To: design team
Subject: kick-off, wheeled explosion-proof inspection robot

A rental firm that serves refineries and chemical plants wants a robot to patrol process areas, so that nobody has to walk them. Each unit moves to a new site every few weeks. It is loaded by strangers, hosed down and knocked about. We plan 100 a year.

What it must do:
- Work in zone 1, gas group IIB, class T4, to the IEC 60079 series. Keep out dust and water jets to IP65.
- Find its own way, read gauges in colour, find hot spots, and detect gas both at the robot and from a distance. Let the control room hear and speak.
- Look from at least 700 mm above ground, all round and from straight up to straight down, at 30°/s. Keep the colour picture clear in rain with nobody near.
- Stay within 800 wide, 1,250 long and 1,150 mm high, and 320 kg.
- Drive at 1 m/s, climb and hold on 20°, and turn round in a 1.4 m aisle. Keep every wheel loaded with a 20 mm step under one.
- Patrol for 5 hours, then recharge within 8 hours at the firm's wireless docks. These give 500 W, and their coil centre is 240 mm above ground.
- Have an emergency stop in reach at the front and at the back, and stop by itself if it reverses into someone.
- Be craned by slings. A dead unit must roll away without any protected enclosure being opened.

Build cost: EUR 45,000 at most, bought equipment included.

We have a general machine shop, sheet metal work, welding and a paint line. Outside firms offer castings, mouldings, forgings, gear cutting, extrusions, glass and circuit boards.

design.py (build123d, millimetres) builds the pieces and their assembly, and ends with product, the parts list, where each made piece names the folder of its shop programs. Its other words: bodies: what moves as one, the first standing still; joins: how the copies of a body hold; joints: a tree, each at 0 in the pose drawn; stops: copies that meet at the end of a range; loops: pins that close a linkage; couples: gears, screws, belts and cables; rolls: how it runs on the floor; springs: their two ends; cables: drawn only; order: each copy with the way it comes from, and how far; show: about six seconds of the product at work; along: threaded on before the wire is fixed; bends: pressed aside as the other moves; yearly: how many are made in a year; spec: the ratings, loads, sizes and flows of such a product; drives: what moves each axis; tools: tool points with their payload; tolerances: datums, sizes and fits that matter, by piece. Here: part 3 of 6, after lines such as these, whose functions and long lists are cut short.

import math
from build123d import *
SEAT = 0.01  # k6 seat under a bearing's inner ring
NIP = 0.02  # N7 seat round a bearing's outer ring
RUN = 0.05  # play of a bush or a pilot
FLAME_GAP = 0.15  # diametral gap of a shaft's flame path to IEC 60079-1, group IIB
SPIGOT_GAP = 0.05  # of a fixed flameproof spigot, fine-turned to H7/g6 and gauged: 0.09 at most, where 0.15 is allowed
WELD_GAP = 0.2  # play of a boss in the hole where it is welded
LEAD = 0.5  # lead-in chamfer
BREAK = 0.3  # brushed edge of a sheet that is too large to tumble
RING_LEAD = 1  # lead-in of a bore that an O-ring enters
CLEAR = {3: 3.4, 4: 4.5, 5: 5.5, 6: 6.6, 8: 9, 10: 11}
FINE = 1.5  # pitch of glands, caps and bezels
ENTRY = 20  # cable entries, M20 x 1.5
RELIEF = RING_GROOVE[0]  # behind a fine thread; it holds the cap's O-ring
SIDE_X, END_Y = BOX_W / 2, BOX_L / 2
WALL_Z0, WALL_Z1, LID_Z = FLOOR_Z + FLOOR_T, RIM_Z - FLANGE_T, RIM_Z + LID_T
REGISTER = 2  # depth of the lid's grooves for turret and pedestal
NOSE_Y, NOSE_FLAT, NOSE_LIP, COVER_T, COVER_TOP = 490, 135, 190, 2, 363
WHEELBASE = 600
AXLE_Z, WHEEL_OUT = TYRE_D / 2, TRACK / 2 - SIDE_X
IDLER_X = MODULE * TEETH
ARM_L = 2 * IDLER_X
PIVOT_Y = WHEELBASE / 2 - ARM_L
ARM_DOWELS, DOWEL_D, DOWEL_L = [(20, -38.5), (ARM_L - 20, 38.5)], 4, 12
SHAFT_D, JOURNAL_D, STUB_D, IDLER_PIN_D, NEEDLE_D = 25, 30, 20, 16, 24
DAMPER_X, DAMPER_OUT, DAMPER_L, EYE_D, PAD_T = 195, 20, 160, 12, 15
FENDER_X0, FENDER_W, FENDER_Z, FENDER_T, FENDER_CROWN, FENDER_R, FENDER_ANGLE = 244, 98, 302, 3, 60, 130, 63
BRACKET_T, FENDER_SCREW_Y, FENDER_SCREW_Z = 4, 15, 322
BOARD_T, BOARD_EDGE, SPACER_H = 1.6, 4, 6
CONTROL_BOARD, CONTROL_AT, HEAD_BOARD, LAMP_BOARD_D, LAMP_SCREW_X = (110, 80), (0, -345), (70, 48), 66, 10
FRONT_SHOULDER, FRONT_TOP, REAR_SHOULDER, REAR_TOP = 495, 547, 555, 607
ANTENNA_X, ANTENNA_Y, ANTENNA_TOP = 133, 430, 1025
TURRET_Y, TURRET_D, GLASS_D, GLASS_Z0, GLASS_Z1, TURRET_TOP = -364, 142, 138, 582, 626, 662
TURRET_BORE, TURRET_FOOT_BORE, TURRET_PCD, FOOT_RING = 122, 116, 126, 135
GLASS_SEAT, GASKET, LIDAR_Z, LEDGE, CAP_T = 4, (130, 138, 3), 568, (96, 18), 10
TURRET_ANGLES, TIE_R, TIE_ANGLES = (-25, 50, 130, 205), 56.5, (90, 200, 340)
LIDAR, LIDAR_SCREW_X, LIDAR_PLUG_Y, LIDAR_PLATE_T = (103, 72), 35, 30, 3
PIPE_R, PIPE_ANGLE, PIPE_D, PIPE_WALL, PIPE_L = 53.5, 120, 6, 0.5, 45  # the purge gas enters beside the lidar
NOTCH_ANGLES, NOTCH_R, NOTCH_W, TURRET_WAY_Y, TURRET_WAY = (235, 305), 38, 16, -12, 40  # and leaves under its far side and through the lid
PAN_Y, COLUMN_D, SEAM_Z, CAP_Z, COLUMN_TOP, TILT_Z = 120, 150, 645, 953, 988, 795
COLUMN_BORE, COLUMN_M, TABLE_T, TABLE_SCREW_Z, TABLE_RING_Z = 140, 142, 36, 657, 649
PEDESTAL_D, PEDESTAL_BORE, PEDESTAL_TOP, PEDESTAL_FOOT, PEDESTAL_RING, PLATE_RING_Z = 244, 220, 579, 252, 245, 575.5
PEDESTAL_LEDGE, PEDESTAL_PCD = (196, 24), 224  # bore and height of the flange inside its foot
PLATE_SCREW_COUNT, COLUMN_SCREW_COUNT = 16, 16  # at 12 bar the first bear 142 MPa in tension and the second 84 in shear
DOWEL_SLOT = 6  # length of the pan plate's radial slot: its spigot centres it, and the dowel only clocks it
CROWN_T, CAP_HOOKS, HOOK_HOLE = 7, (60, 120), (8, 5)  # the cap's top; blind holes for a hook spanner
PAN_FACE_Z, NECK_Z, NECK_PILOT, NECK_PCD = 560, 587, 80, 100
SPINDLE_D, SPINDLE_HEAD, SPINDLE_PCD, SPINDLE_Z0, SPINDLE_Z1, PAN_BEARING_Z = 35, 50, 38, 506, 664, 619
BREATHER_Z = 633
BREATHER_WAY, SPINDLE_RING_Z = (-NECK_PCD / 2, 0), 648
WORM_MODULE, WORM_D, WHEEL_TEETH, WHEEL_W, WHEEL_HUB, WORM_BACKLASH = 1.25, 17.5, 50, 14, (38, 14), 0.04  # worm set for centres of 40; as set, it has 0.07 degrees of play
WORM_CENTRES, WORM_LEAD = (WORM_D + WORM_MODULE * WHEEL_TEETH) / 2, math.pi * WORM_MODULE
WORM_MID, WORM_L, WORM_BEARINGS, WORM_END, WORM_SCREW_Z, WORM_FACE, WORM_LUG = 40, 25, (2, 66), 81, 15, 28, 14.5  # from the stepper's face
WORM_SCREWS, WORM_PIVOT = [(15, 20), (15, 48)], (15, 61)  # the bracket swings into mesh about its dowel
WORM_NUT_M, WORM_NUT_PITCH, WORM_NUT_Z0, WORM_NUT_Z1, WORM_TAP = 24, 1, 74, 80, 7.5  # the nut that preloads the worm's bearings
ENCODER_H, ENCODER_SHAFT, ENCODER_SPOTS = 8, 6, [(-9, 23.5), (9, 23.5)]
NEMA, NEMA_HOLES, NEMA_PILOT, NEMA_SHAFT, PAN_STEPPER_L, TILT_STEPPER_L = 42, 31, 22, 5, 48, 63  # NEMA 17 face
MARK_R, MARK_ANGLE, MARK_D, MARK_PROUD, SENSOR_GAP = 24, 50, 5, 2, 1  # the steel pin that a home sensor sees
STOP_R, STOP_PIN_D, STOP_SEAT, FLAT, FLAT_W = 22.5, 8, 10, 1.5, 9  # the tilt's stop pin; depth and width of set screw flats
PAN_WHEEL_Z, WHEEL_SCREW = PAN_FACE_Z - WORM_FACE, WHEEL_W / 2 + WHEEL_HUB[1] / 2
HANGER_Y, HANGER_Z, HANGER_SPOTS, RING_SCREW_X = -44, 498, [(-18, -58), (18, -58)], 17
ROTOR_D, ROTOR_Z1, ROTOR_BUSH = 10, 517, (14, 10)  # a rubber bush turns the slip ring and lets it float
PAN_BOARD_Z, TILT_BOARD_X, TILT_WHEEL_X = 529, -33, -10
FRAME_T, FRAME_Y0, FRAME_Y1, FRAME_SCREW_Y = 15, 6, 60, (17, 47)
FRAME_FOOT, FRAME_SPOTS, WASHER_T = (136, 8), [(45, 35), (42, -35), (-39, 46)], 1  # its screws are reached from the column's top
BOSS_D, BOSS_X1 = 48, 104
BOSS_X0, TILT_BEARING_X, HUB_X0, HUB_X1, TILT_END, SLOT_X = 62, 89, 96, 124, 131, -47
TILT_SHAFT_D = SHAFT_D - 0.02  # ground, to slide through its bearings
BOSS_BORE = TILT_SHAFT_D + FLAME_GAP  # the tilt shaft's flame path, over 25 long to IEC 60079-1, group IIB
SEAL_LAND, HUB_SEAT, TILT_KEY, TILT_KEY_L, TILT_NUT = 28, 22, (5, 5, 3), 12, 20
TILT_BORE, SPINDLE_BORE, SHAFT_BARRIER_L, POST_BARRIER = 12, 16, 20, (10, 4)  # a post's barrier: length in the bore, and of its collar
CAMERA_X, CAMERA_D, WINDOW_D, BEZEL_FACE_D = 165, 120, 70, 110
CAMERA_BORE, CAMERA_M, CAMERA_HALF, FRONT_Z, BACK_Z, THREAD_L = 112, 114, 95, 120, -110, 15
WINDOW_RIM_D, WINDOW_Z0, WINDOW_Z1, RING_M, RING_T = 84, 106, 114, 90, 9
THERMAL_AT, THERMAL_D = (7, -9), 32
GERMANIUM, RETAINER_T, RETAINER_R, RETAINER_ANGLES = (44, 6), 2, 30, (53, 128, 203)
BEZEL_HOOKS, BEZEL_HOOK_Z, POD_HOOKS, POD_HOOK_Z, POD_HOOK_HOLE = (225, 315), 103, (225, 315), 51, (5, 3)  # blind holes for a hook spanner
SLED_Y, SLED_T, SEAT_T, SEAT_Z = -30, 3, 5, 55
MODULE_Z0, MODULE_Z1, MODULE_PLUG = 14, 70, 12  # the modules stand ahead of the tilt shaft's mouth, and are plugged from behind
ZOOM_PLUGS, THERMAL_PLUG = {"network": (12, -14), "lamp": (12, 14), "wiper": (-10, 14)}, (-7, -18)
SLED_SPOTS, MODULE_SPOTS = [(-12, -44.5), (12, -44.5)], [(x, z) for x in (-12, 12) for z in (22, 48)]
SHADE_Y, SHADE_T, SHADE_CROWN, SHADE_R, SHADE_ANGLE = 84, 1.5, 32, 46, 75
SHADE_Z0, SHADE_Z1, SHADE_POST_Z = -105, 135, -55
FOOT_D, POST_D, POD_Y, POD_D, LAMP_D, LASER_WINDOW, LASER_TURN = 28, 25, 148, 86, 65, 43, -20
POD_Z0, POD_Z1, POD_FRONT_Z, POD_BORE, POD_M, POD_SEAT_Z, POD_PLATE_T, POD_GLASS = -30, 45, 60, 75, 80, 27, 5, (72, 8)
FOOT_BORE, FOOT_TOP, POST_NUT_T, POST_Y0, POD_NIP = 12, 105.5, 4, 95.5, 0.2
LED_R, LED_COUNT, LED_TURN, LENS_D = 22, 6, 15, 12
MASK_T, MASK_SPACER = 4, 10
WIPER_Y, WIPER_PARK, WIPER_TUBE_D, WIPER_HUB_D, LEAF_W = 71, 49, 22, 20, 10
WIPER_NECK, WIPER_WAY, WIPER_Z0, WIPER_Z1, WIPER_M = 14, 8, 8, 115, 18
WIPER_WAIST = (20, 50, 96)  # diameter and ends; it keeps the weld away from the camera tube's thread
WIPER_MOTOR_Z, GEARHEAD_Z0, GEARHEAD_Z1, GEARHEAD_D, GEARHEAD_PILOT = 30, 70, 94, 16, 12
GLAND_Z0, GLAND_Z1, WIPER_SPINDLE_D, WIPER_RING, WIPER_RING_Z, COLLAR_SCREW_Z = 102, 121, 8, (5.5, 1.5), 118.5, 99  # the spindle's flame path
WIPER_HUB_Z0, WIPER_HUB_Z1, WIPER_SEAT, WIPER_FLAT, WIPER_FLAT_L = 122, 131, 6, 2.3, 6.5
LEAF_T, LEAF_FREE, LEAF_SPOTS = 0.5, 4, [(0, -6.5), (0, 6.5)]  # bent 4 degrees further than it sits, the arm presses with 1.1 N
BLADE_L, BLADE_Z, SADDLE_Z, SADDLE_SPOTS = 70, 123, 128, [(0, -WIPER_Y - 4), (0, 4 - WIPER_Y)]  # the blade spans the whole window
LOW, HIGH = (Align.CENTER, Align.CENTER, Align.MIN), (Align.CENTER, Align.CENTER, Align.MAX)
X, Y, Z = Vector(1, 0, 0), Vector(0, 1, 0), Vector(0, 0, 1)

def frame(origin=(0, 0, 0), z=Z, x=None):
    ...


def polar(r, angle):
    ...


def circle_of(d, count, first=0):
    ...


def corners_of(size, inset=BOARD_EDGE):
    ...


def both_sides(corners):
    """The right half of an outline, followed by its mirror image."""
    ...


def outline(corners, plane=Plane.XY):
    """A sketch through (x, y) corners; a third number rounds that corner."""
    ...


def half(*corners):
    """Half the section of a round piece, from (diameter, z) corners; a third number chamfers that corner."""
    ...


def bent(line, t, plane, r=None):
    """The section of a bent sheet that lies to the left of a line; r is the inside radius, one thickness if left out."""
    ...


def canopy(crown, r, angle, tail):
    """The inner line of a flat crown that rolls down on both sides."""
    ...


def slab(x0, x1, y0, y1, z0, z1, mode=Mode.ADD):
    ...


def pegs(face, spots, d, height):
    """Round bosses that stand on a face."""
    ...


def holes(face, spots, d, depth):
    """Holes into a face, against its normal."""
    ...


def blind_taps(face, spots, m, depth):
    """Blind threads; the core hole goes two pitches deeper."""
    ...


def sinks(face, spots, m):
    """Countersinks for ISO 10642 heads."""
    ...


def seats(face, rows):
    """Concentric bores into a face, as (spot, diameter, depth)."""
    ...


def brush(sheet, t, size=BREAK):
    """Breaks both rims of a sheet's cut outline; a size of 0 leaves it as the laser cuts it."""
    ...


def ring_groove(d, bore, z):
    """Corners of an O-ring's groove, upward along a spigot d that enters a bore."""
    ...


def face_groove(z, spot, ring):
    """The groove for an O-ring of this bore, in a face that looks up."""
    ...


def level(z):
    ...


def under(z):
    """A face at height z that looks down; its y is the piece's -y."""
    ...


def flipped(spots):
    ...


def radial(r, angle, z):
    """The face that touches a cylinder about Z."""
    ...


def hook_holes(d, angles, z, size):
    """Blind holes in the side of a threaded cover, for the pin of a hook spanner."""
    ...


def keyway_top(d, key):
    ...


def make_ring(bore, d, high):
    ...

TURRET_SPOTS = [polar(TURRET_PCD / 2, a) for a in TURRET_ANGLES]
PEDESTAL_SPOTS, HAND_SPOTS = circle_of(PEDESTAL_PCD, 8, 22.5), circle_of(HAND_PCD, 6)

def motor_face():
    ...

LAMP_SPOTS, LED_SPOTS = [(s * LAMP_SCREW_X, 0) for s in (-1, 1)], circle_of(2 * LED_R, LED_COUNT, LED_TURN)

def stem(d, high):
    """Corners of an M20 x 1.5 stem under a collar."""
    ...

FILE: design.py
def make_antenna():
    high = ANTENNA_TOP - REAR_TOP
    with BuildPart() as part:
        revolve(half(*stem(26, 3), (18, 5), (18, 50), (16, 52), (15, high - 8), (7, high), (0, high)), Axis.Z)
    return part.part


def make_main_switch():
    with BuildPart() as part:
        revolve(half(*stem(36, 8), (28, 12), (0, 12)), Axis.Z)
        slab(-4, 4, -16, 16, 8, 26)
    return part.part


# ---------------------------------------------------------------- Lidar turret, about its own axis, at its height
TIE_SPOTS = [polar(TIE_R, a) for a in TIE_ANGLES]
LIDAR_SPOTS = [(s * LIDAR_SCREW_X, 0) for s in (-1, 1)]
PLATE_SPOTS, PIPE_SPOT = circle_of(2 * TIE_R - 1, 3, 30), polar(PIPE_R, PIPE_ANGLE)
FOOT_Z, CEILING_Z, PLATE_Z = LID_Z - REGISTER, TURRET_TOP - CAP_T, LIDAR_Z - LIDAR_PLATE_T
GASKET_Z = GLASS_Z0 - GLASS_SEAT - 0.8 * GASKET[2]  # the tie posts squeeze the gasket by 20 %


def make_turret():
    bore, low = LEDGE[0], PLATE_Z - LEDGE[1]
    with BuildPart() as part:
        revolve(half((TURRET_FOOT_BORE, FOOT_Z, LEAD), (TURRET_D, FOOT_Z, LEAD), (TURRET_D, GLASS_Z0, LEAD), (GLASS_D + 0.3, GLASS_Z0), (GLASS_D + 0.3, GASKET_Z),
                     (TURRET_BORE, GASKET_Z), (TURRET_BORE, PLATE_Z), (bore, PLATE_Z), (bore, low), (TURRET_FOOT_BORE, low)), Axis.Z)
        blind_taps(under(FOOT_Z), flipped(TURRET_SPOTS), 5, 12)
        blind_taps(level(PLATE_Z), TIE_SPOTS + PLATE_SPOTS, 4, 12)
        holes(level(PLATE_Z), [PIPE_SPOT], PIPE_D + 0.1, LEDGE[1])
    return part.part


def make_purge_pipe():
    """Cemented into the turret's ledge; the purge hose is pushed onto its lower end."""
    return make_ring(PIPE_D - 2 * PIPE_WALL, PIPE_D, PIPE_L)


def make_lidar_plate():
    """With the cap off, it lifts out with the lidar. Its notches pass under the lidar's base, and open the room round it to the turret."""
    with BuildPart() as part:
        Cylinder(TURRET_BORE / 2 - 0.5, LIDAR_PLATE_T, align=LOW)
        top = level(LIDAR_PLATE_T)
        holes(top, TIE_SPOTS, 11, LIDAR_PLATE_T)
        holes(top, PLATE_SPOTS, CLEAR[4], LIDAR_PLATE_T)
        holes(top, LIDAR_SPOTS, CLEAR[6], LIDAR_PLATE_T)
        holes(top, [(0, LIDAR_PLUG_Y)], 16, LIDAR_PLATE_T)
        holes(top, [PIPE_SPOT], PIPE_D + 2, LIDAR_PLATE_T)
        with BuildSketch():
            for angle in NOTCH_ANGLES:
                SlotCenterPoint(polar(TURRET_BORE / 2, angle), polar(NOTCH_R, angle), NOTCH_W)
        extrude(amount=LIDAR_PLATE_T, mode=Mode.SUBTRACT)
    return part.part


def make_turret_cap():
    seat = GLASS_Z1 + GLASS_SEAT
    with BuildPart() as part:
        revolve(half((0, CEILING_Z), (TURRET_BORE, CEILING_Z), (TURRET_BORE, seat), (GLASS_D + 0.3, seat), (GLASS_D + 0.3, GLASS_Z1), (TURRET_D, GLASS_Z1, LEAD),
                     (TURRET_D, TURRET_TOP, 2), (0, TURRET_TOP)), Axis.Z)
        holes(level(TURRET_TOP), TIE_SPOTS, CLEAR[4], CAP_T)
        sinks(level(TURRET_TOP), TIE_SPOTS, 4)
    return part.part


def make_tie_post():
    high = CEILING_Z - PLATE_Z
    with BuildPart() as part:
        revolve(half((0, 0), (8, 0, 0.3), (8, high, 0.3), (0, high)), Axis.Z)
        for face in (under(0), level(high)):
            blind_taps(face, [(0, 0)], 4, 12)
    return part.part


def make_lidar():
    d, high = LIDAR
    with BuildPart() as part:
        revolve(half((0, 0), (d, 0, 1), (d, 18), (d - 3, 19), (d - 3, 55), (d, 56), (d, high, 3), (0, high)), Axis.Z)
        holes(under(0), LIDAR_SPOTS, 6, 9)
    return part.part


# ---------------------------------------------------------------- Pan and tilt, about the pan axis, at their height
NECK_SPOTS, SPINDLE_SPOTS, NEMA_SPOTS = circle_of(NECK_PCD, 4, 45), circle_of(SPINDLE_PCD, 4, 45), corners_of((NEMA_HOLES, NEMA_HOLES), 0)
TABLE_TOP, TABLE_ANGLES = SEAM_Z + TABLE_T, [360 * k / COLUMN_SCREW_COUNT for k in range(COLUMN_SCREW_COUNT)]
PAN_MARK = polar(MARK_R, MARK_ANGLE - 90)
RING_SPOTS = [(s * RING_SCREW_X, 0) for s in (-1, 1)]
PLATE_SCREWS, PLATE_DOWEL = circle_of((PEDESTAL_D + PEDESTAL_BORE) / 2, PLATE_SCREW_COUNT, 180 / PLATE_SCREW_COUNT), ((PEDESTAL_D + PEDESTAL_BORE) / 4, 0)
FRAME_Z, FRAME_FOOT_SPOTS = TABLE_TOP + FRAME_FOOT[1], [(TILT_WHEEL_X + WORM_FACE + FRAME_T / 2, y) for y in FRAME_SCREW_Y]
HUB_KEY_Z, WHEEL_FLAT_X = HUB_X1 - TILT_KEY_L - 1, TILT_WHEEL_X - WHEEL_SCREW


def on_worm_face(spots):
    """Places in the worm bracket's base, as (along the worm from the wheel's centre, from the wheel's axis)."""
    return [(z - WORM_MID, x + WORM_CENTRES) for x, z in spots]


def make_pedestal():
    bore, ledge = PEDESTAL_LEDGE[0], FOOT_Z + PEDESTAL_LEDGE[1]
    with BuildPart() as part:
        revolve(half((bore, FOOT_Z, LEAD), (PEDESTAL_FOOT, FOOT_Z, LEAD), (PEDESTAL_FOOT, FOOT_Z + 10, LEAD), (PEDESTAL_D, FOOT_Z + 10),
                     (PEDESTAL_D, PEDESTAL_TOP, LEAD), (PEDESTAL_BORE, PEDESTAL_TOP, RING_LEAD), (PEDESTAL_BORE, ledge), (bore, ledge, LEAD)), Axis.Z)
        blind_taps(under(FOOT_Z), PEDESTAL_SPOTS, 8, 16)
        blind_taps(level(PEDESTAL_TOP), PLATE_SCREWS, 6, 15)
        holes(level(PEDESTAL_TOP), [PLATE_DOWEL], DOWEL_D, 8)
    return part.part


def make_pan_plate():
    thick, pilot = NECK_Z - PAN_FACE_Z, PEDESTAL_BORE - SPIGOT_GAP
    with BuildPart() as part:
        revolve(half((NECK_PILOT, PAN_FACE_Z), (pilot, PAN_FACE_Z, LEAD), *ring_groove(pilot, PEDESTAL_BORE, PLATE_RING_Z), (pilot, PEDESTAL_TOP),
                     (PEDESTAL_D, PEDESTAL_TOP), (PEDESTAL_D, NECK_Z, LEAD), (NECK_PILOT, NECK_Z, LEAD)), Axis.Z)
        face_groove(NECK_Z, (0, 0), FOOT_RING)
        holes(level(NECK_Z), [BREATHER_WAY], CLEAR[5], thick)
        holes(level(NECK_Z), PLATE_SCREWS, CLEAR[6], NECK_Z - PEDESTAL_TOP)
        with BuildSketch(level(NECK_Z)) as slot:
            with Locations(PLATE_DOWEL):
                SlotOverall(DOWEL_SLOT, DOWEL_D)
        extrude(slot.sketch, amount=PEDESTAL_TOP - NECK_Z, mode=Mode.SUBTRACT)
        holes(under(PAN_FACE_Z), NECK_SPOTS, CLEAR[8], thick)
        holes(under(PAN_FACE_Z), NECK_SPOTS, 14, 8.5)
        blind_taps(under(PAN_FACE_Z), flipped(on_worm_face(WORM_SCREWS) + HANGER_SPOTS), 5, 14)
        holes(under(PAN_FACE_Z), flipped(on_worm_face([WORM_PIVOT])), DOWEL_D, 7)
    return part.part

def make_pan_neck():
    """Holds two bearings 6007, with the flame path between them and a lip seal above."""
    top, low, bore, seat = SEAM_Z - 1, PAN_FACE_Z + 14, SPINDLE_D + FLAME_GAP, 62 - NIP
    with BuildPart() as part:
        revolve(half((seat, PAN_FACE_Z + 0.2, LEAD), (NECK_PILOT - RUN, PAN_FACE_Z + 0.2, LEAD), (NECK_PILOT - RUN, NECK_Z), (COLUMN_D, NECK_Z, LEAD),
                     (COLUMN_D, top, LEAD), (seat, top, LEAD),
                     (seat, PAN_BEARING_Z), (52, PAN_BEARING_Z), (52, PAN_BEARING_Z - 1), (bore, PAN_BEARING_Z - 1), (bore, low + 1), (52, low + 1), (52, low), (seat, low)), Axis.Z)
        blind_taps(under(NECK_Z), NECK_SPOTS, 8, 19)
        seats(radial(COLUMN_D / 2, 180, BREATHER_Z), [((0, 0), 8, 12), ((0, 0), 6.8, COLUMN_D / 2 + BREATHER_WAY[0] + 3)])
        holes(under(NECK_Z), [BREATHER_WAY], CLEAR[5], BREATHER_Z - NECK_Z)  # from the pedestal to the breather
    return part.part


def make_spindle():
    seat, land, wheel, clip = SPINDLE_D + SEAT, PAN_BEARING_Z + 14, PAN_WHEEL_Z + WHEEL_W / 2, PAN_FACE_Z - 1.6
    with BuildPart() as part:
        revolve(half((ROTOR_BUSH[0], SPINDLE_Z0, LEAD), (SHAFT_D - 0.02, SPINDLE_Z0, LEAD), (SHAFT_D - 0.02, wheel), (seat, wheel, 1), (seat, clip), (33, clip), (33, PAN_FACE_Z), (seat, PAN_FACE_Z),  # DIN 471 groove
                     (seat, land), (42, land), (42, land + 1), (SPINDLE_HEAD - RUN, land + 1, LEAD), *ring_groove(SPINDLE_HEAD - RUN, SPINDLE_HEAD, SPINDLE_RING_Z),
                     (SPINDLE_HEAD - RUN, SPINDLE_Z1, LEAD), (SPINDLE_BORE, SPINDLE_Z1), (SPINDLE_BORE, wheel + 8), (ROTOR_BUSH[0], wheel + 7.6)), Axis.Z)
        slab(SHAFT_D / 2 - FLAT, SHAFT_D, -8, 8, PAN_WHEEL_Z - WHEEL_SCREW - FLAT_W / 2, PAN_WHEEL_Z - WHEEL_SCREW + FLAT_W / 2, Mode.SUBTRACT)
        blind_taps(level(SPINDLE_Z1), SPINDLE_SPOTS, 5, 12)
    return part.part


def make_turntable():
    d = COLUMN_M - SPIGOT_GAP
    with BuildPart() as part:
        revolve(half((SPINDLE_BORE, SPINDLE_Z1), (SPINDLE_HEAD, SPINDLE_Z1), (SPINDLE_HEAD, SEAM_Z, RING_LEAD), (d, SEAM_Z, LEAD), *ring_groove(d, COLUMN_M, TABLE_RING_Z),
                     (d, TABLE_TOP, LEAD), (SPINDLE_BORE, TABLE_TOP, 1)), Axis.Z)
        holes(level(TABLE_TOP), SPINDLE_SPOTS, CLEAR[5], TABLE_T)
        holes(level(TABLE_TOP), SPINDLE_SPOTS, 9.5, 5.5)
        blind_taps(level(TABLE_TOP), FRAME_SPOTS, 5, 14)
        for angle in TABLE_ANGLES:
            blind_taps(radial(d / 2, angle, TABLE_SCREW_Z), [(0, 0)], 5, 10)
    return part.part


def female_thread(m, bore, mouth, way, long=THREAD_L):
    """Corners of the plain mouth for an O-ring, a fine thread and its relief, into a bore."""
    depths = [(m + 1, RELIEF), (m, RELIEF), (m, long - 2), (m + 0.6, long - 2), (m + 0.6, long + 1), (bore, long + 1)]
    return [(m + 1, mouth, 0.3), *((d, mouth + way * depth) for d, depth in depths)]


def male_thread(m, shoulder, way, long=THREAD_L):
    """Corners of a fine thread, from the relief at its shoulder to its tip."""
    return [(m - 2.2, shoulder), (m - 2.2, shoulder + way * RELIEF), (m, shoulder + way * RELIEF), (m, shoulder + way * long, 1)]


def make_column():
    with BuildPart() as part:
        revolve(half((COLUMN_BORE, TABLE_TOP), (COLUMN_M, TABLE_TOP), (COLUMN_M, SEAM_Z, RING_LEAD), (COLUMN_D, SEAM_Z, LEAD), (COLUMN_D, CAP_Z, LEAD),
                     *female_thread(COLUMN_M, COLUMN_BORE, CAP_Z, -1)), Axis.Z)
        holes(radial(COLUMN_D / 2, 0, TILT_Z), [(0, 0)], BOSS_D + WELD_GAP, COLUMN_D)
        for angle in TABLE_ANGLES:
            holes(radial(COLUMN_D / 2, angle, TABLE_SCREW_Z), [(0, 0)], CLEAR[5], 6)
            sinks(radial(COLUMN_D / 2, angle, TABLE_SCREW_Z), [(0, 0)], 5)
    return part.part


def make_column_cap():
    with BuildPart() as part:
        revolve(half((0, COLUMN_TOP), (COLUMN_D, COLUMN_TOP, 1.5), (COLUMN_D, CAP_Z, LEAD), *male_thread(COLUMN_M, CAP_Z, -1), (129, CAP_Z - THREAD_L),
                     (129, COLUMN_TOP - CROWN_T), (0, COLUMN_TOP - CROWN_T)), Axis.Z)
        hook_holes(COLUMN_D, CAP_HOOKS, (CAP_Z + COLUMN_TOP) / 2, HOOK_HOLE)
    return part.part


def make_tilt_boss():
    """Z outward from the pan axis: flame path, bearing 6805, lip seal."""
    bore, seat = BOSS_BORE, 37 - NIP
    with BuildPart() as part:
        revolve(half((bore, BOSS_X0, LEAD), (BOSS_D, BOSS_X0, LEAD), (BOSS_D, BOSS_X1, LEAD), (seat, BOSS_X1, LEAD), (seat, TILT_BEARING_X), (32, TILT_BEARING_X),
                     (32, TILT_BEARING_X - 0.6), (bore, TILT_BEARING_X - 0.6)), Axis.Z)
    return part.part


def make_tilt_shaft():
    """Z along the axis, X to the rear, Y up. It slides through bearings and wheel; the cameras' cables enter its slot."""
    d, seat, neck, r = TILT_SHAFT_D, HUB_SEAT - 0.02, TILT_NUT - 1.6, SHAFT_D / 2
    end = [(d, HUB_X0, 0.3), (seat, HUB_X0), (seat, HUB_X1 - RELIEF), (neck, HUB_X1 - RELIEF), (neck, HUB_X1), (TILT_NUT, HUB_X1), (TILT_NUT, TILT_END, 0.8), (TILT_BORE, TILT_END, LEAD)]
    with BuildPart() as part:
        revolve(half(*end, *((d, -z, *rest) for d, z, *rest in end[::-1])), Axis.Z)
        with BuildSketch(radial(HUB_SEAT / 2 - TILT_KEY[2], 180, 0)):  # open at the ends, where the keys go in
            with GridLocations(2 * TILT_END, 0, 2, 1):
                SlotOverall(2 * (TILT_END - HUB_KEY_Z), TILT_KEY[0])
        extrude(amount=TILT_KEY[1], mode=Mode.SUBTRACT)
        slab(-r, r, r - FLAT, SHAFT_D, WHEEL_FLAT_X - FLAT_W / 2, WHEEL_FLAT_X + FLAT_W / 2, Mode.SUBTRACT)
        with BuildSketch(radial(0, 180, SLOT_X)):
            SlotOverall(32, 10)
        extrude(amount=SHAFT_D, mode=Mode.SUBTRACT)
    return part.part


WORM_TIP, WORM_ROOT, FLANK = WORM_D + 2 * WORM_MODULE, WORM_D - 2.5 * WORM_MODULE, math.tan(math.radians(20))


def hobbed_gap(z):
    """The gap that a hob of the worm's form rolls out of the wheel, at a height off its middle."""
    pitch_r, reach = WORM_MODULE * WHEEL_TEETH / 2, math.sqrt((WORM_D / 2 + 1.2 * WORM_MODULE) ** 2 - z ** 2)

    def swept(side, r):
        """How far round the hob's flank cuts at a radius of the wheel."""
        angles = []
        for u in (reach - k * 0.05 for k in range(100)):
            x, v = WORM_CENTRES - u, side * WORM_LEAD * math.atan2(z, u) / math.tau + WORM_LEAD / 4 + WORM_BACKLASH / 2 - (math.hypot(u, z) - WORM_D / 2) * FLANK
            angles += [math.atan2(y, x) - (y - v) / pitch_r for y in (s * math.sqrt(r * r - x * x) for s in (-1, 1))] if x <= r else []
        return side * math.degrees(max(angles))

    radii = [WORM_CENTRES - reach + up for up in (0, 0.4, 1.3, 2.2, 3.2)]
    return Wire.make_polygon([(*polar(r, swept(side, r)), z) for side in (-1, 1) for r in radii[::-side]])


def make_worm_wheel():
    """Throated, with a tooth on +X."""
    rim, hub_end = WORM_MODULE * (WHEEL_TEETH + 3), -WHEEL_W / 2 - WHEEL_HUB[1]
    gap = Solid.make_loft([hobbed_gap(WHEEL_W * k / 4) for k in range(-2, 3)])
    with BuildPart() as part:
        revolve(half((SHAFT_D, hub_end, LEAD), (WHEEL_HUB[0], hub_end, LEAD), (WHEEL_HUB[0], -WHEEL_W / 2), (rim, -WHEEL_W / 2, 1), (rim, WHEEL_W / 2, 1),
                     (SHAFT_D, WHEEL_W / 2, LEAD)), Axis.Z)
        Torus(WORM_CENTRES, WORM_D / 2 - WORM_MODULE, mode=Mode.SUBTRACT)
        with PolarLocations(0, WHEEL_TEETH, 180 / WHEEL_TEETH):
            add(gap, mode=Mode.SUBTRACT)
        holes(level(WHEEL_W / 2), [polar(MARK_R, MARK_ANGLE)], MARK_D, WHEEL_W)
        holes(level(WHEEL_W / 2), [(-STOP_R, 0)], STOP_PIN_D, STOP_SEAT)
        holes(radial(WHEEL_HUB[0] / 2, 90, -WHEEL_SCREW), [(0, 0)], 8, WHEEL_HUB[0] / 2)
    return part.part


def make_worm():
    """Z from the stepper's face; one right-hand start, with a groove toward -X at its middle."""
    near, far = WORM_BEARINGS
    start, end, neck, seat = WORM_MID - WORM_L / 2, WORM_MID + WORM_L / 2, 13.5, 10 + SEAT
    root, floor = WORM_ROOT / 2, WORM_LEAD / 4 - 1.25 * WORM_MODULE * FLANK
    groove = outline([(root, -floor), (root + 3, -floor - 3 * FLANK), (root + 3, floor + 3 * FLANK), (root, floor)], Plane.XZ)
    turn = Solid.sweep(groove.face(), Wire([Edge.make_helix(WORM_LEAD, WORM_LEAD, WORM_D / 2)]), is_frenet=True)
    with BuildPart() as part:
        revolve(half((0, 25), (NEMA_SHAFT, 25), (NEMA_SHAFT, near + 0.3), (seat, near + 0.3, 0.3), (seat, near + 6), (neck, near + 6), (neck, start), (WORM_TIP, start),
                     (WORM_TIP, end), (neck, end), (neck, far), (seat, far), (seat, far + 6, 0.3), (ENCODER_SHAFT, far + 6), (ENCODER_SHAFT, WORM_END + ENCODER_H + 1, 0.3),
                     (0, WORM_END + ENCODER_H + 1)), Axis.Z)
        for k in range(9):
            with Locations((0, 0, WORM_MID + (k - 4.5) * WORM_LEAD)):
                add(turn, mode=Mode.SUBTRACT)
        holes(radial(neck / 2, -90, WORM_SCREW_Z), [(0, 0)], 3, neck / 2)
    return part.part


def make_worm_bracket():
    """Z from the stepper's face, the wheel toward -X, the mounting face at +Y. Both lugs hold an angular contact bearing: the near one stops on the stepper's pilot, the far one on the worm nut."""
    a, base, seat, (near, far) = NEMA / 2, WORM_FACE - 8, 22 - NIP / 2, WORM_BEARINGS
    with BuildPart() as part:
        slab(-a, a, -a, WORM_FACE, 0, 10)
        slab(-a, a, base, WORM_FACE, 10, WORM_END)
        slab(-WORM_LUG, WORM_LUG, -WORM_LUG, base, far, WORM_END)
        mount = Plane((0, base, 0), x_dir=X, z_dir=-Y)
        holes(mount, [(-WORM_CENTRES, WORM_MID)], 64, 8)
        seats(under(0), [((0, 0), NEMA_PILOT + RUN, near), ((0, 0), seat, 10)])
        seats(level(WORM_END), [((0, 0), WORM_NUT_M, WORM_TAP), ((0, 0), WORM_NUT_M - WORM_NUT_PITCH, WORM_END - far - 6), ((0, 0), seat, WORM_END - far)])
        holes(level(10), NEMA_SPOTS, CLEAR[3], 10)
        holes(mount, WORM_SCREWS, 6, 8)
        holes(mount, [WORM_PIVOT], DOWEL_D, 8)
        blind_taps(level(WORM_END), ENCODER_SPOTS, 3, 8)
    return part.part


def make_worm_nut():
    """Bears on the far bearing's outer ring. With the stepper screwed on, it is turned in until the worm has no end float, and only then is the worm's set screw tightened."""
    face = WORM_BEARINGS[1] + 6
    with BuildPart() as part:
        revolve(half((18.6, face), (21.6, face), (21.6, WORM_NUT_Z0), (WORM_NUT_M, WORM_NUT_Z0, 0.6), (WORM_NUT_M, WORM_NUT_Z1, 0.6), (ENCODER_SHAFT + 2, WORM_NUT_Z1),
                     (ENCODER_SHAFT + 2, face + 1), (18.6, face + 1)), Axis.Z)
        holes(level(WORM_NUT_Z1), circle_of(15, 2), 3, 4)  # for a pin spanner
    return part.part


def make_encoder_case():
    with BuildPart() as part:
        slab(-14, 14, -14, WORM_FACE - 1, 0, ENCODER_H)
        fillet(part.edges().filter_by(Axis.Z), 2)
        revolve(half((0, 0), (ENCODER_SHAFT + 1, 0), (ENCODER_SHAFT + 1, 2), (21, 2), (21, 6), (ENCODER_SHAFT + 1, 6), (ENCODER_SHAFT + 1, ENCODER_H), (0, ENCODER_H)), Axis.Z, mode=Mode.SUBTRACT)
        holes(level(ENCODER_H), ENCODER_SPOTS, CLEAR[3], ENCODER_H)
    return part.part


def make_stepper_stator(long):
    with BuildPart() as part:
        Box(NEMA, NEMA, long, align=HIGH)
        chamfer(part.edges().filter_by(Axis.Z), 4)
        pegs(level(0), [(0, 0)], NEMA_PILOT, WORM_BEARINGS[0])
        holes(level(0), NEMA_SPOTS, 3, 5.5)
        revolve(half((0, -40.1), (22.1, -40.1), (22.1, -7.9), (NEMA_SHAFT + 0.1, -7.9), (NEMA_SHAFT + 0.1, 1), (15, 1), (15, 2), (0, 2)), Axis.Z, mode=Mode.SUBTRACT)
    return part.part


def make_stepper_rotor():
    with BuildPart() as part:
        revolve(half((0, -40), (22, -40), (22, -8), (NEMA_SHAFT - 0.01, -8), (NEMA_SHAFT - 0.01, 24, 0.3), (0, 24)), Axis.Z)
        slab(-3, 3, -3, -2, 9, 24, Mode.SUBTRACT)
    return part.part


def make_hanger():
    """Hangs under the pan plate with the slip ring, the home sensor and the pan board."""
    with BuildPart() as part:
        extrude(bent([(14, HANGER_Z + BRACKET_T), (HANGER_Y + BRACKET_T, HANGER_Z + BRACKET_T), (HANGER_Y + BRACKET_T, PAN_FACE_Z), (-70, PAN_FACE_Z)], BRACKET_T,
                     Plane.YZ), amount=38, both=True)
        holes(level(PAN_FACE_Z), HANGER_SPOTS, CLEAR[5], BRACKET_T)
        shelf = level(HANGER_Z + BRACKET_T)
        holes(shelf, [(0, 0)], 12, BRACKET_T)
        holes(shelf, RING_SPOTS, 3, BRACKET_T)
        holes(shelf, [PAN_MARK], 8.4, BRACKET_T)
        holes(Plane((0, HANGER_Y, PAN_BOARD_Z), x_dir=X, z_dir=-Y), corners_of(HEAD_BOARD), 3, BRACKET_T)
    return part.part


def make_slip_ring_stator():
    with BuildPart() as part:
        with BuildSketch():
            SlotOverall(2 * RING_SCREW_X + 10, 10)
            Circle(12)
        extrude(amount=-2.5)
        pegs(under(0), [(0, 0)], 22, 34)
        holes(level(0), RING_SPOTS, CLEAR[3], 2.5)
        holes(level(0), [(0, 0)], ROTOR_D + RUN, 28)
    return part.part


def make_slip_ring_rotor():
    with BuildPart() as part:
        revolve(half((0, -27.9), (ROTOR_D, -27.9), (ROTOR_D, ROTOR_Z1 - HANGER_Z, LEAD), (0, ROTOR_Z1 - HANGER_Z)), Axis.Z)
    return part.part


def make_home_sensor():
    with BuildPart() as part:
        revolve(half((0, -45), (8, -45, 0.5), (8, 0, 0.5), (0, 0)), Axis.Z)
    return part.part


def make_tilt_frame():
    """In the tilt wheel's frame. It carries worm bracket and home sensor; its front edge stops the wheel's pin at 95 degrees."""
    back = level(WORM_FACE + FRAME_T)
    with BuildPart() as part:
        slab(FRAME_Y0, FRAME_Y1, FRAME_Z - TILT_Z, WORM_MID, WORM_FACE, WORM_FACE + FRAME_T)
        holes(back, [(0, 0)], SHAFT_D + 4, FRAME_T)
        holes(back, [polar(MARK_R, MARK_ANGLE)], 8.4, FRAME_T)
        holes(back, [(y, -z) for z, y in on_worm_face(WORM_SCREWS)], 5, FRAME_T)
        holes(back, [(y, -z) for z, y in on_worm_face([WORM_PIVOT])], DOWEL_D, FRAME_T)
        blind_taps(Plane((0, FRAME_Z - TILT_Z, WORM_FACE + FRAME_T / 2), x_dir=X, z_dir=-Y), [(y, 0) for y in FRAME_SCREW_Y], 6, 14)
    return part.part


def make_frame_foot():
    """Its wide holes let the worm be set to the wheel once both are in the column."""
    d, t = FRAME_FOOT
    with BuildPart() as part:
        Cylinder(d / 2, t, align=LOW)
        holes(level(t), [(0, 0)], 30, t)
        holes(level(t), FRAME_SPOTS, 7, t)
        holes(level(t), FRAME_FOOT_SPOTS, CLEAR[6], t)
        sinks(under(0), flipped(FRAME_FOOT_SPOTS), 6)
        holes(level(t), [(TILT_BOARD_X + y, x) for x, y in corners_of(HEAD_BOARD)], 3, t)
    return part.part


# ---------------------------------------------------------------- Cameras and pods, in a camera's frame
def make_camera_tube():
    """The hub's hole looks toward -X; turned end for end, the same tube serves on the left."""
    with BuildPart() as part:
        revolve(half((CAMERA_D, -CAMERA_HALF, LEAD), (CAMERA_D, CAMERA_HALF, LEAD), *female_thread(CAMERA_M, CAMERA_BORE, CAMERA_HALF, -1),
                     *female_thread(CAMERA_M, CAMERA_BORE, -CAMERA_HALF, 1)[::-1]), Axis.Z)
        holes(radial(CAMERA_D / 2, 180, 0), [(0, 0)], BOSS_D + WELD_GAP, 20)
        holes(radial(CAMERA_D / 2, 90, 0), [(0, 0)], FOOT_D + WELD_GAP, 20)
    return part.part


def make_camera_hub():
    """Z outward from the pan axis; its nose runs in the lip seal and bears on the shaft's shoulder. The keyway stops short of the flame path."""
    with BuildPart() as part:
        revolve(half((HUB_SEAT, HUB_X0, 0.3), (SEAL_LAND, HUB_X0, 0.3), (SEAL_LAND, BOSS_X1 + 0.6), (BOSS_D, BOSS_X1 + 0.6, LEAD), (BOSS_D, HUB_X1, LEAD),
                     (HUB_SEAT, HUB_X1, LEAD)), Axis.Z)
        with BuildSketch(level(HUB_X1)):
            SlotCenterPoint((HUB_SEAT / 2, 0), (keyway_top(HUB_SEAT, TILT_KEY), 0), TILT_KEY[0])
        extrude(amount=HUB_KEY_Z - HUB_X1, mode=Mode.SUBTRACT)
    return part.part


def make_bezel():
    tip, ring = CAMERA_HALF - THREAD_L, WINDOW_Z0 - RING_T - 2
    with BuildPart() as part:
        revolve(half((WINDOW_D, FRONT_Z), (BEZEL_FACE_D, FRONT_Z), (CAMERA_D - 1, FRONT_Z - 8), (CAMERA_D - 1, CAMERA_HALF, LEAD),
                     *male_thread(CAMERA_M, CAMERA_HALF, -1), (104, tip), (104, ring),
                     (RING_M, ring), (RING_M, WINDOW_Z0 - 2), (RING_M + 0.6, WINDOW_Z0 - 2), (RING_M + 0.6, WINDOW_Z0 + 1), (WINDOW_RIM_D + 0.3, WINDOW_Z0 + 1),
                     (WINDOW_RIM_D + 0.3, WINDOW_Z1), (WINDOW_D, WINDOW_Z1)), Axis.Z)
        hook_holes(CAMERA_D - 1, BEZEL_HOOKS, BEZEL_HOOK_Z, HOOK_HOLE)
    return part.part


def make_window():
    """Stepped, so that the wiper runs from the bezel onto it."""
    with BuildPart() as part:
        revolve(half((0, WINDOW_Z0), (WINDOW_RIM_D, WINDOW_Z0, LEAD), (WINDOW_RIM_D, WINDOW_Z1), (WINDOW_D - 0.3, WINDOW_Z1), (WINDOW_D - 0.3, FRONT_Z), (0, FRONT_Z)), Axis.Z)
    return part.part


RETAINER_SPOTS = [polar(RETAINER_R, a) for a in RETAINER_ANGLES]


def make_thermal_mask():
    """It is turned to the lens with the bezel screwed home, marked, and then cemented."""
    at = flipped([THERMAL_AT])[0]
    with BuildPart() as part:
        add(make_window())
        seats(under(WINDOW_Z0), [(at, GERMANIUM[0] + 0.3, GERMANIUM[1]), (at, THERMAL_D, FRONT_Z - WINDOW_Z0)])
        blind_taps(under(WINDOW_Z0), flipped(RETAINER_SPOTS), 3, 7)
    return part.part


def make_germanium_plate():
    """Backs the cemented window against a knock from outside."""
    with BuildPart() as part:
        Cylinder(WINDOW_D / 2, RETAINER_T, align=LOW)
        holes(level(RETAINER_T), [THERMAL_AT], GERMANIUM[0] - 6, RETAINER_T)
        holes(level(RETAINER_T), RETAINER_SPOTS, CLEAR[3], RETAINER_T)
    return part.part


def make_window_ring():
    with BuildPart() as part:
        revolve(half((WINDOW_D + 2, WINDOW_Z0 - RING_T), (RING_M, WINDOW_Z0 - RING_T, 1), (RING_M, WINDOW_Z0, 1), (WINDOW_D + 2, WINDOW_Z0)), Axis.Z)
        holes(under(WINDOW_Z0 - RING_T), circle_of(WINDOW_D + 10, 2), 3, 4)  # for a pin spanner
    return part.part


def make_camera_back():
    with BuildPart() as part:
        revolve(half((0, BACK_Z), (CAMERA_D, BACK_Z, 4), (CAMERA_D, -CAMERA_HALF, LEAD), *male_thread(CAMERA_M, -CAMERA_HALF, 1), (104, THREAD_L - CAMERA_HALF),
                     (104, BACK_Z + 7), (0, BACK_Z + 7)), Axis.Z)
        holes(under(BACK_Z), circle_of(80, 2), 6, 3)  # for a pin spanner
    return part.part


def make_sled_seat():
    with BuildPart() as part:
        Cylinder(CAMERA_BORE / 2, SEAT_T, align=LOW)
        slab(-34, 34, -CAMERA_BORE, SLED_Y - 2 * SLED_T - 0.5, 0, SEAT_T, Mode.INTERSECT)
        holes(level(SEAT_T), SLED_SPOTS, 4, SEAT_T)
    return part.part


SLED_FRONT = SEAT_Z + SEAT_T + SLED_T


def make_sled():
    """It goes in from the front, and stops short of the tilt shaft's mouth."""
    with BuildPart() as part:
        extrude(bent([(SLED_Y, MODULE_Z0), (SLED_Y, SLED_FRONT), (-50, SLED_FRONT)], SLED_T, Plane.YZ), amount=22, both=True)
        holes(level(SLED_FRONT), SLED_SPOTS, CLEAR[4], SLED_T)
        holes(Plane((0, SLED_Y, 0), x_dir=X, z_dir=Y), flipped(MODULE_SPOTS), CLEAR[3], SLED_T)
    return part.part


def camera_module(x, y, w, lens_d, front, plugs):
    """With the keyed plugs of its leads in its back."""
    with BuildPart() as part:
        slab(x - w / 2, x + w / 2, SLED_Y, 2 * y - SLED_Y, MODULE_Z0, MODULE_Z1)
        pegs(level(MODULE_Z1), [(x, y)], lens_d, front - MODULE_Z1)
        holes(level(front), [(x, y)], lens_d - 8, 2)
        holes(Plane((0, SLED_Y, 0), x_dir=X, z_dir=-Y), MODULE_SPOTS, 3, 6)
        with Locations(level(MODULE_Z0)), Locations(*plugs):
            Box(12, 8, MODULE_PLUG, align=HIGH)
    return part.part


def make_zoom_camera():
    return camera_module(0, 0, 52, 54, WINDOW_Z0 - 2, ZOOM_PLUGS.values())


def make_thermal_camera():
    return camera_module(*THERMAL_AT, 46, 38, WINDOW_Z0 - 5, [THERMAL_PLUG])


def make_post_foot():
    """Z is the camera's Y. The pod screws onto its nipple."""
    low = CAMERA_BORE / 2 - 3
    with BuildPart() as part:
        revolve(half((FOOT_BORE, low, LEAD), (FOOT_D, low, LEAD), (FOOT_D, SHADE_Y, LEAD), *male_thread(ENTRY, SHADE_Y, 1, FOOT_TOP - SHADE_Y), (FOOT_BORE, FOOT_TOP, LEAD)), Axis.Z)
    return part.part


def make_wiper_foot():
    with BuildPart() as part:
        add(make_post_foot())
        seats(radial(FOOT_D / 2, 0, WIPER_Y), [((0, 0), WIPER_NECK + WELD_GAP, FOOT_D / 2 - WIPER_Z0), ((0, 0), WIPER_WAY, FOOT_D / 2)])
    return part.part


def make_pod_post():
    """Six turns hold it on the foot's nipple, and a nut locks it where the pod is aimed."""
    top = POD_Y - POD_BORE / 2 - 1
    with BuildPart() as part:
        revolve(half((ENTRY, POST_Y0), (POST_D, POST_Y0, LEAD), (POST_D, top, LEAD), (ENTRY, top)), Axis.Z)
    return part.part


def make_shade_post():
    high = SHADE_Y - CAMERA_D / 2
    with BuildPart() as part:
        revolve(half((0, 0), (12, 0, LEAD), (12, high, LEAD), (0, high)), Axis.Z)
        blind_taps(level(high), [(0, 0)], 5, 11)
    return part.part


def make_sunshade(edge_break=BREAK):
    """Y up from the crown's underside."""
    with BuildPart() as part:
        extrude(bent(canopy(SHADE_CROWN, SHADE_R, SHADE_ANGLE, 5), SHADE_T, level(SHADE_Z0), SHADE_R), amount=SHADE_Z1 - SHADE_Z0, dir=Z)
        fillet([edge for edge in part.edges() if abs(edge.length - SHADE_T) < 0.01], 4)
        crown = Plane((0, SHADE_T, 0), x_dir=Z, z_dir=Y)
        holes(crown, [(0, 0)], ENTRY + 0.5, SHADE_T)
        holes(crown, [(SHADE_POST_Z, 0)], CLEAR[5], SHADE_T)
        brush(part, SHADE_T, edge_break)
    return part.part


def make_pod_cup():
    with BuildPart() as part:
        revolve(half((0, POD_Z0), (POD_D, POD_Z0, 4), (POD_D, POD_Z1, LEAD), *female_thread(POD_M, POD_M - 2, POD_Z1, -1, POD_Z1 - POD_TIP_Z),
                     (POD_M - 2, POD_SEAT_Z), (POD_BORE, POD_SEAT_Z), (POD_BORE, POD_Z0 + 5), (0, POD_Z0 + 5)), Axis.Z)
        holes(radial(POD_D / 2, -90, 0), [(0, 0)], POST_D + WELD_GAP, 15)
    return part.part


POD_TIP_Z, POD_GLASS_Z = POD_SEAT_Z + POD_PLATE_T, POD_FRONT_Z - 4
MASK_Z = POD_TIP_Z + BOARD_T + MASK_SPACER


def pod_front(opening):
    """Its tip clamps the lamp plate or the detector before its shoulder seats."""
    seat, shoulder = POD_GLASS[0] + 0.3, POD_Z1 + POD_NIP
    return half((opening, POD_FRONT_Z), (POD_D, POD_FRONT_Z, 2), (POD_D, shoulder, LEAD), *male_thread(POD_M, shoulder, -1, shoulder - POD_TIP_Z), (seat, POD_TIP_Z),
                (seat, POD_GLASS_Z), (opening, POD_GLASS_Z))


def make_lamp_front():
    with BuildPart() as part:
        revolve(pod_front(LAMP_D), Axis.Z)
        hook_holes(POD_D, POD_HOOKS, POD_HOOK_Z, POD_HOOK_HOLE)
    return part.part


def make_laser_front():
    with BuildPart() as part:
        revolve(pod_front(25), Axis.Z)
        hook_holes(POD_D, POD_HOOKS, POD_HOOK_Z, POD_HOOK_HOLE)
        with BuildSketch(level(POD_FRONT_Z)):
            RectangleRounded(LASER_WINDOW, LASER_WINDOW, 4.5)
        extrude(amount=POD_GLASS_Z - POD_FRONT_Z, mode=Mode.SUBTRACT)
    return part.part


def make_lamp_plate():
    """Takes the LEDs' heat into the pod."""
    with BuildPart() as part:
        revolve(half((8, POD_SEAT_Z), (POD_M - 2.3, POD_SEAT_Z), (POD_M - 2.3, POD_TIP_Z), (8, POD_TIP_Z)), Axis.Z)
        holes(level(POD_TIP_Z), LAMP_SPOTS, CLEAR[3], POD_PLATE_T)
    return part.part


def make_lamp_mask():
    """The board's screws hold it, so each lens stays over its LED."""
    with BuildPart() as part:
        Cylinder(POD_GLASS[0] / 2 - 1, MASK_T, align=LOW)
        holes(level(MASK_T), LED_SPOTS, LENS_D, MASK_T)
        holes(level(MASK_T), LAMP_SPOTS, 3, MASK_T)
    return part.part


def make_led_lens():
    """Its collar lies behind the mask, at z = 0."""
    with BuildPart() as part:
        revolve(half((0, 1.4 - MASK_SPACER), (7, 1.4 - MASK_SPACER), (LENS_D + 3, -2), (LENS_D + 3, 0), (LENS_D - 0.2, 0), (LENS_D - 0.2, MASK_T, LEAD), (0, MASK_T)), Axis.Z)
    return part.part


def make_laser_detector():
    with BuildPart() as part:
        revolve(half((0, -8), (52, -8, 2), (52, POD_SEAT_Z), (POD_M - 2.3, POD_SEAT_Z), (POD_M - 2.3, POD_TIP_Z), (60, POD_TIP_Z), (60, POD_Z1), (0, POD_Z1)), Axis.Z)
    return part.part


def make_wiper_tube():
    """Welded into the wiper foot, it is part of the camera's flameproof wall, and the motor's lead runs inside."""
    core, can, (waist, near, far) = WIPER_M - FINE, GEARHEAD_D - 1.5, WIPER_WAIST
    with BuildPart() as part:
        revolve(half((WIPER_WAY, WIPER_Z0), (WIPER_NECK, WIPER_Z0, LEAD), (WIPER_NECK, 20), (WIPER_TUBE_D, 24), (WIPER_TUBE_D, near), (waist, near), (waist, far), (WIPER_TUBE_D, far),
                     (WIPER_TUBE_D, WIPER_Z1, 0.3), (WIPER_M, WIPER_Z1),
                     (WIPER_M, WIPER_Z1 - THREAD_L), (core, WIPER_Z1 - THREAD_L), (core, GEARHEAD_Z0), (can, GEARHEAD_Z0), (can, WIPER_MOTOR_Z - 4), (WIPER_WAY, WIPER_MOTOR_Z - 4)), Axis.Z)
    return part.part


def make_wiper_nose():
    """Bearing and flame path of the spindle; its tip clamps the gear motor before its shoulder seats."""
    pilot, shoulder, tip = GEARHEAD_D, WIPER_Z1 + POD_NIP, GLAND_Z0 + 1
    with BuildPart() as part:
        revolve(half((WIPER_SPINDLE_D, GLAND_Z1, 0.3), (WIPER_TUBE_D, GLAND_Z1, LEAD), (WIPER_TUBE_D, shoulder, 0.3), *male_thread(WIPER_M, shoulder, -1, shoulder - tip)[:-1],
                     (WIPER_M, tip, 0.8), (pilot, tip), (pilot, GEARHEAD_Z1, LEAD), (GEARHEAD_PILOT + RUN, GEARHEAD_Z1, 0.3), (GEARHEAD_PILOT + RUN, GLAND_Z0), (WIPER_SPINDLE_D, GLAND_Z0, LEAD)), Axis.Z)
        for s in (-1, 1):
            slab(s * 14.5 - 5, s * 14.5 + 5, -WIPER_TUBE_D, WIPER_TUBE_D, GLAND_Z1 - 4, GLAND_Z1, Mode.SUBTRACT)  # for a 19 spanner
    return part.part


def make_wiper_motor():
    with BuildPart() as part:
        revolve(half((0, WIPER_MOTOR_Z), (GEARHEAD_D - 2, WIPER_MOTOR_Z, LEAD), (GEARHEAD_D - 2, GEARHEAD_Z0), (GEARHEAD_D, GEARHEAD_Z0), (GEARHEAD_D, GEARHEAD_Z1), (GEARHEAD_PILOT, GEARHEAD_Z1),
                     (GEARHEAD_PILOT, GEARHEAD_Z1 + 1), (4.05, GEARHEAD_Z1 + 1), (4.05, GEARHEAD_Z1 - 6), (10.05, GEARHEAD_Z1 - 6), (10.05, GEARHEAD_Z1 - 10.1), (0, GEARHEAD_Z1 - 10.1)), Axis.Z)
    return part.part

def make_wiper_shaft():
    with BuildPart() as part:
        revolve(half((0, GEARHEAD_Z1 - 10.05), (10, GEARHEAD_Z1 - 10.05), (10, GEARHEAD_Z1 - 6.05), (3.98, GEARHEAD_Z1 - 6.05), (3.98, GLAND_Z0 - 1, 0.3), (0, GLAND_Z0 - 1)), Axis.Z)
        slab(1.5, 3, -3, 3, GEARHEAD_Z1 + 2, GLAND_Z0, Mode.SUBTRACT)
    return part.part


def make_wiper_spindle():
    """Its collar takes the gear motor's shaft, and keeps it in the nose against the pressure."""
    d, seat, low, groove, end = WIPER_SPINDLE_D - RUN, WIPER_SEAT - 0.02, GEARHEAD_Z1 + 2, WIPER_SPINDLE_D - 1.6 * WIPER_RING[1], WIPER_HUB_Z1 - 0.5
    with BuildPart() as part:
        revolve(half((0, GLAND_Z0 + 1), (4, GLAND_Z0 + 1), (4, low), (GEARHEAD_PILOT - 0.5, low, 0.3), (GEARHEAD_PILOT - 0.5, GLAND_Z0 - 0.1), (d, GLAND_Z0 - 0.1), (d, WIPER_RING_Z - 1),
                     (groove, WIPER_RING_Z - 1), (groove, WIPER_RING_Z + 1), (d, WIPER_RING_Z + 1), (d, WIPER_HUB_Z0, 0.3), (seat, WIPER_HUB_Z0), (seat, end, 0.3), (0, end)), Axis.Z)
        slab(WIPER_FLAT, d, -d, d, end - WIPER_FLAT_L, end, Mode.SUBTRACT)
        holes(radial(GEARHEAD_PILOT / 2, 0, COLLAR_SCREW_Z), [(0, 0)], 3, GEARHEAD_PILOT / 2)
    return part.part


def make_wiper_hub():
    with BuildPart() as part:
        revolve(half((WIPER_SEAT, WIPER_HUB_Z0), (WIPER_HUB_D, WIPER_HUB_Z0, LEAD), (WIPER_HUB_D, WIPER_HUB_Z1, LEAD), (WIPER_SEAT, WIPER_HUB_Z1)), Axis.Z)
        holes(level(WIPER_HUB_Z1), LEAF_SPOTS, 3, WIPER_HUB_Z1 - WIPER_HUB_Z0)
        holes(radial(WIPER_HUB_D / 2, 0, (WIPER_HUB_Z0 + WIPER_HUB_Z1) / 2), [(0, 0)], 3, WIPER_HUB_D / 2)
    return part.part


def make_wiper_arm():
    """A leaf spring that hangs along -Y from the hub."""
    line = [(-WIPER_Y - 8, SADDLE_Z), (10 - WIPER_Y, SADDLE_Z), (-WIPER_HUB_D / 2 - 2, WIPER_HUB_Z1), (WIPER_HUB_D / 2, WIPER_HUB_Z1)]
    with BuildPart() as part:
        extrude(bent(line, LEAF_T, Plane.YZ, 4 * LEAF_T), amount=LEAF_W / 2, both=True)
        fillet([edge for edge in part.edges().filter_by(Axis.Z) if abs(edge.length - LEAF_T) < 0.01 and not line[0][0] + 1 < edge.center().Y < line[-1][0] - 1], 2)
        holes(level(WIPER_HUB_Z1 + LEAF_T), LEAF_SPOTS + SADDLE_SPOTS, CLEAR[3], WIPER_HUB_Z1)
    return part.part


def make_wiper_blade():
    with BuildPart() as part:
        extrude(outline(both_sides([(0.4, FRONT_Z - 0.1), (1, BLADE_Z - 1.2), (2.5, BLADE_Z - 1.2), (2.5, BLADE_Z)]), Plane.XZ.offset(WIPER_Y)), amount=BLADE_L / 2, both=True)
    return part.part


def make_blade_back():
    """Its saddle rocks a little, so that the lip lies on the glass from end to end."""
    with BuildPart() as part:
        slab(-2.5, 2.5, -WIPER_Y - BLADE_L / 2, BLADE_L / 2 - WIPER_Y, BLADE_Z, BLADE_Z + 1.2)
        slab(-3.5, 3.5, -WIPER_Y - 8, 8 - WIPER_Y, BLADE_Z, SADDLE_Z)
        holes(level(SADDLE_Z), SADDLE_SPOTS, 3, 4.5)
    return part.part


# ---------------------------------------------------------------- Places
CORNERS = {"front left": (-1, -1), "front right": (1, -1), "rear left": (-1, 1), "rear right": (1, 1)}  # as seen from the front
SIDES, ENDS, FLIP = (-1, 1), (Rot(0, 0, 0), Rot(0, 0, 180)), Rot(180, 0, 0)
PIVOTS = [frame((s * SIDE_X, e * PIVOT_Y, AXLE_Z), X * s, Y * e) for s, e in CORNERS.values()]
IDLERS, AXLES = ([pivot * Pos(x, 0, 0) for pivot in PIVOTS] for x in (IDLER_X, ARM_L))
MOTORS = [pivot * motor_face().location for pivot in PIVOTS]
DAMPERS = [Pos(s * (SIDE_X + DAMPER_OUT), e * (PIVOT_Y + DAMPER_X), AXLE_Z) for s, e in CORNERS.values()]
EYES = [frame((s * (SIDE_X + PAD_T), e * (PIVOT_Y + DAMPER_X), AXLE_Z + up), X * s) for s, e in CORNERS.values() for up in (0, DAMPER_L)]
BRACKETS = [frame((s * (SIDE_X + PAD_T), e * WHEELBASE / 2, FENDER_Z), X * s, Y * s) for s, e in CORNERS.values()]
NOSE, TAIL = (frame((0, e * NOSE_Y, 0), Y * e, X * -e) for e in SIDES)
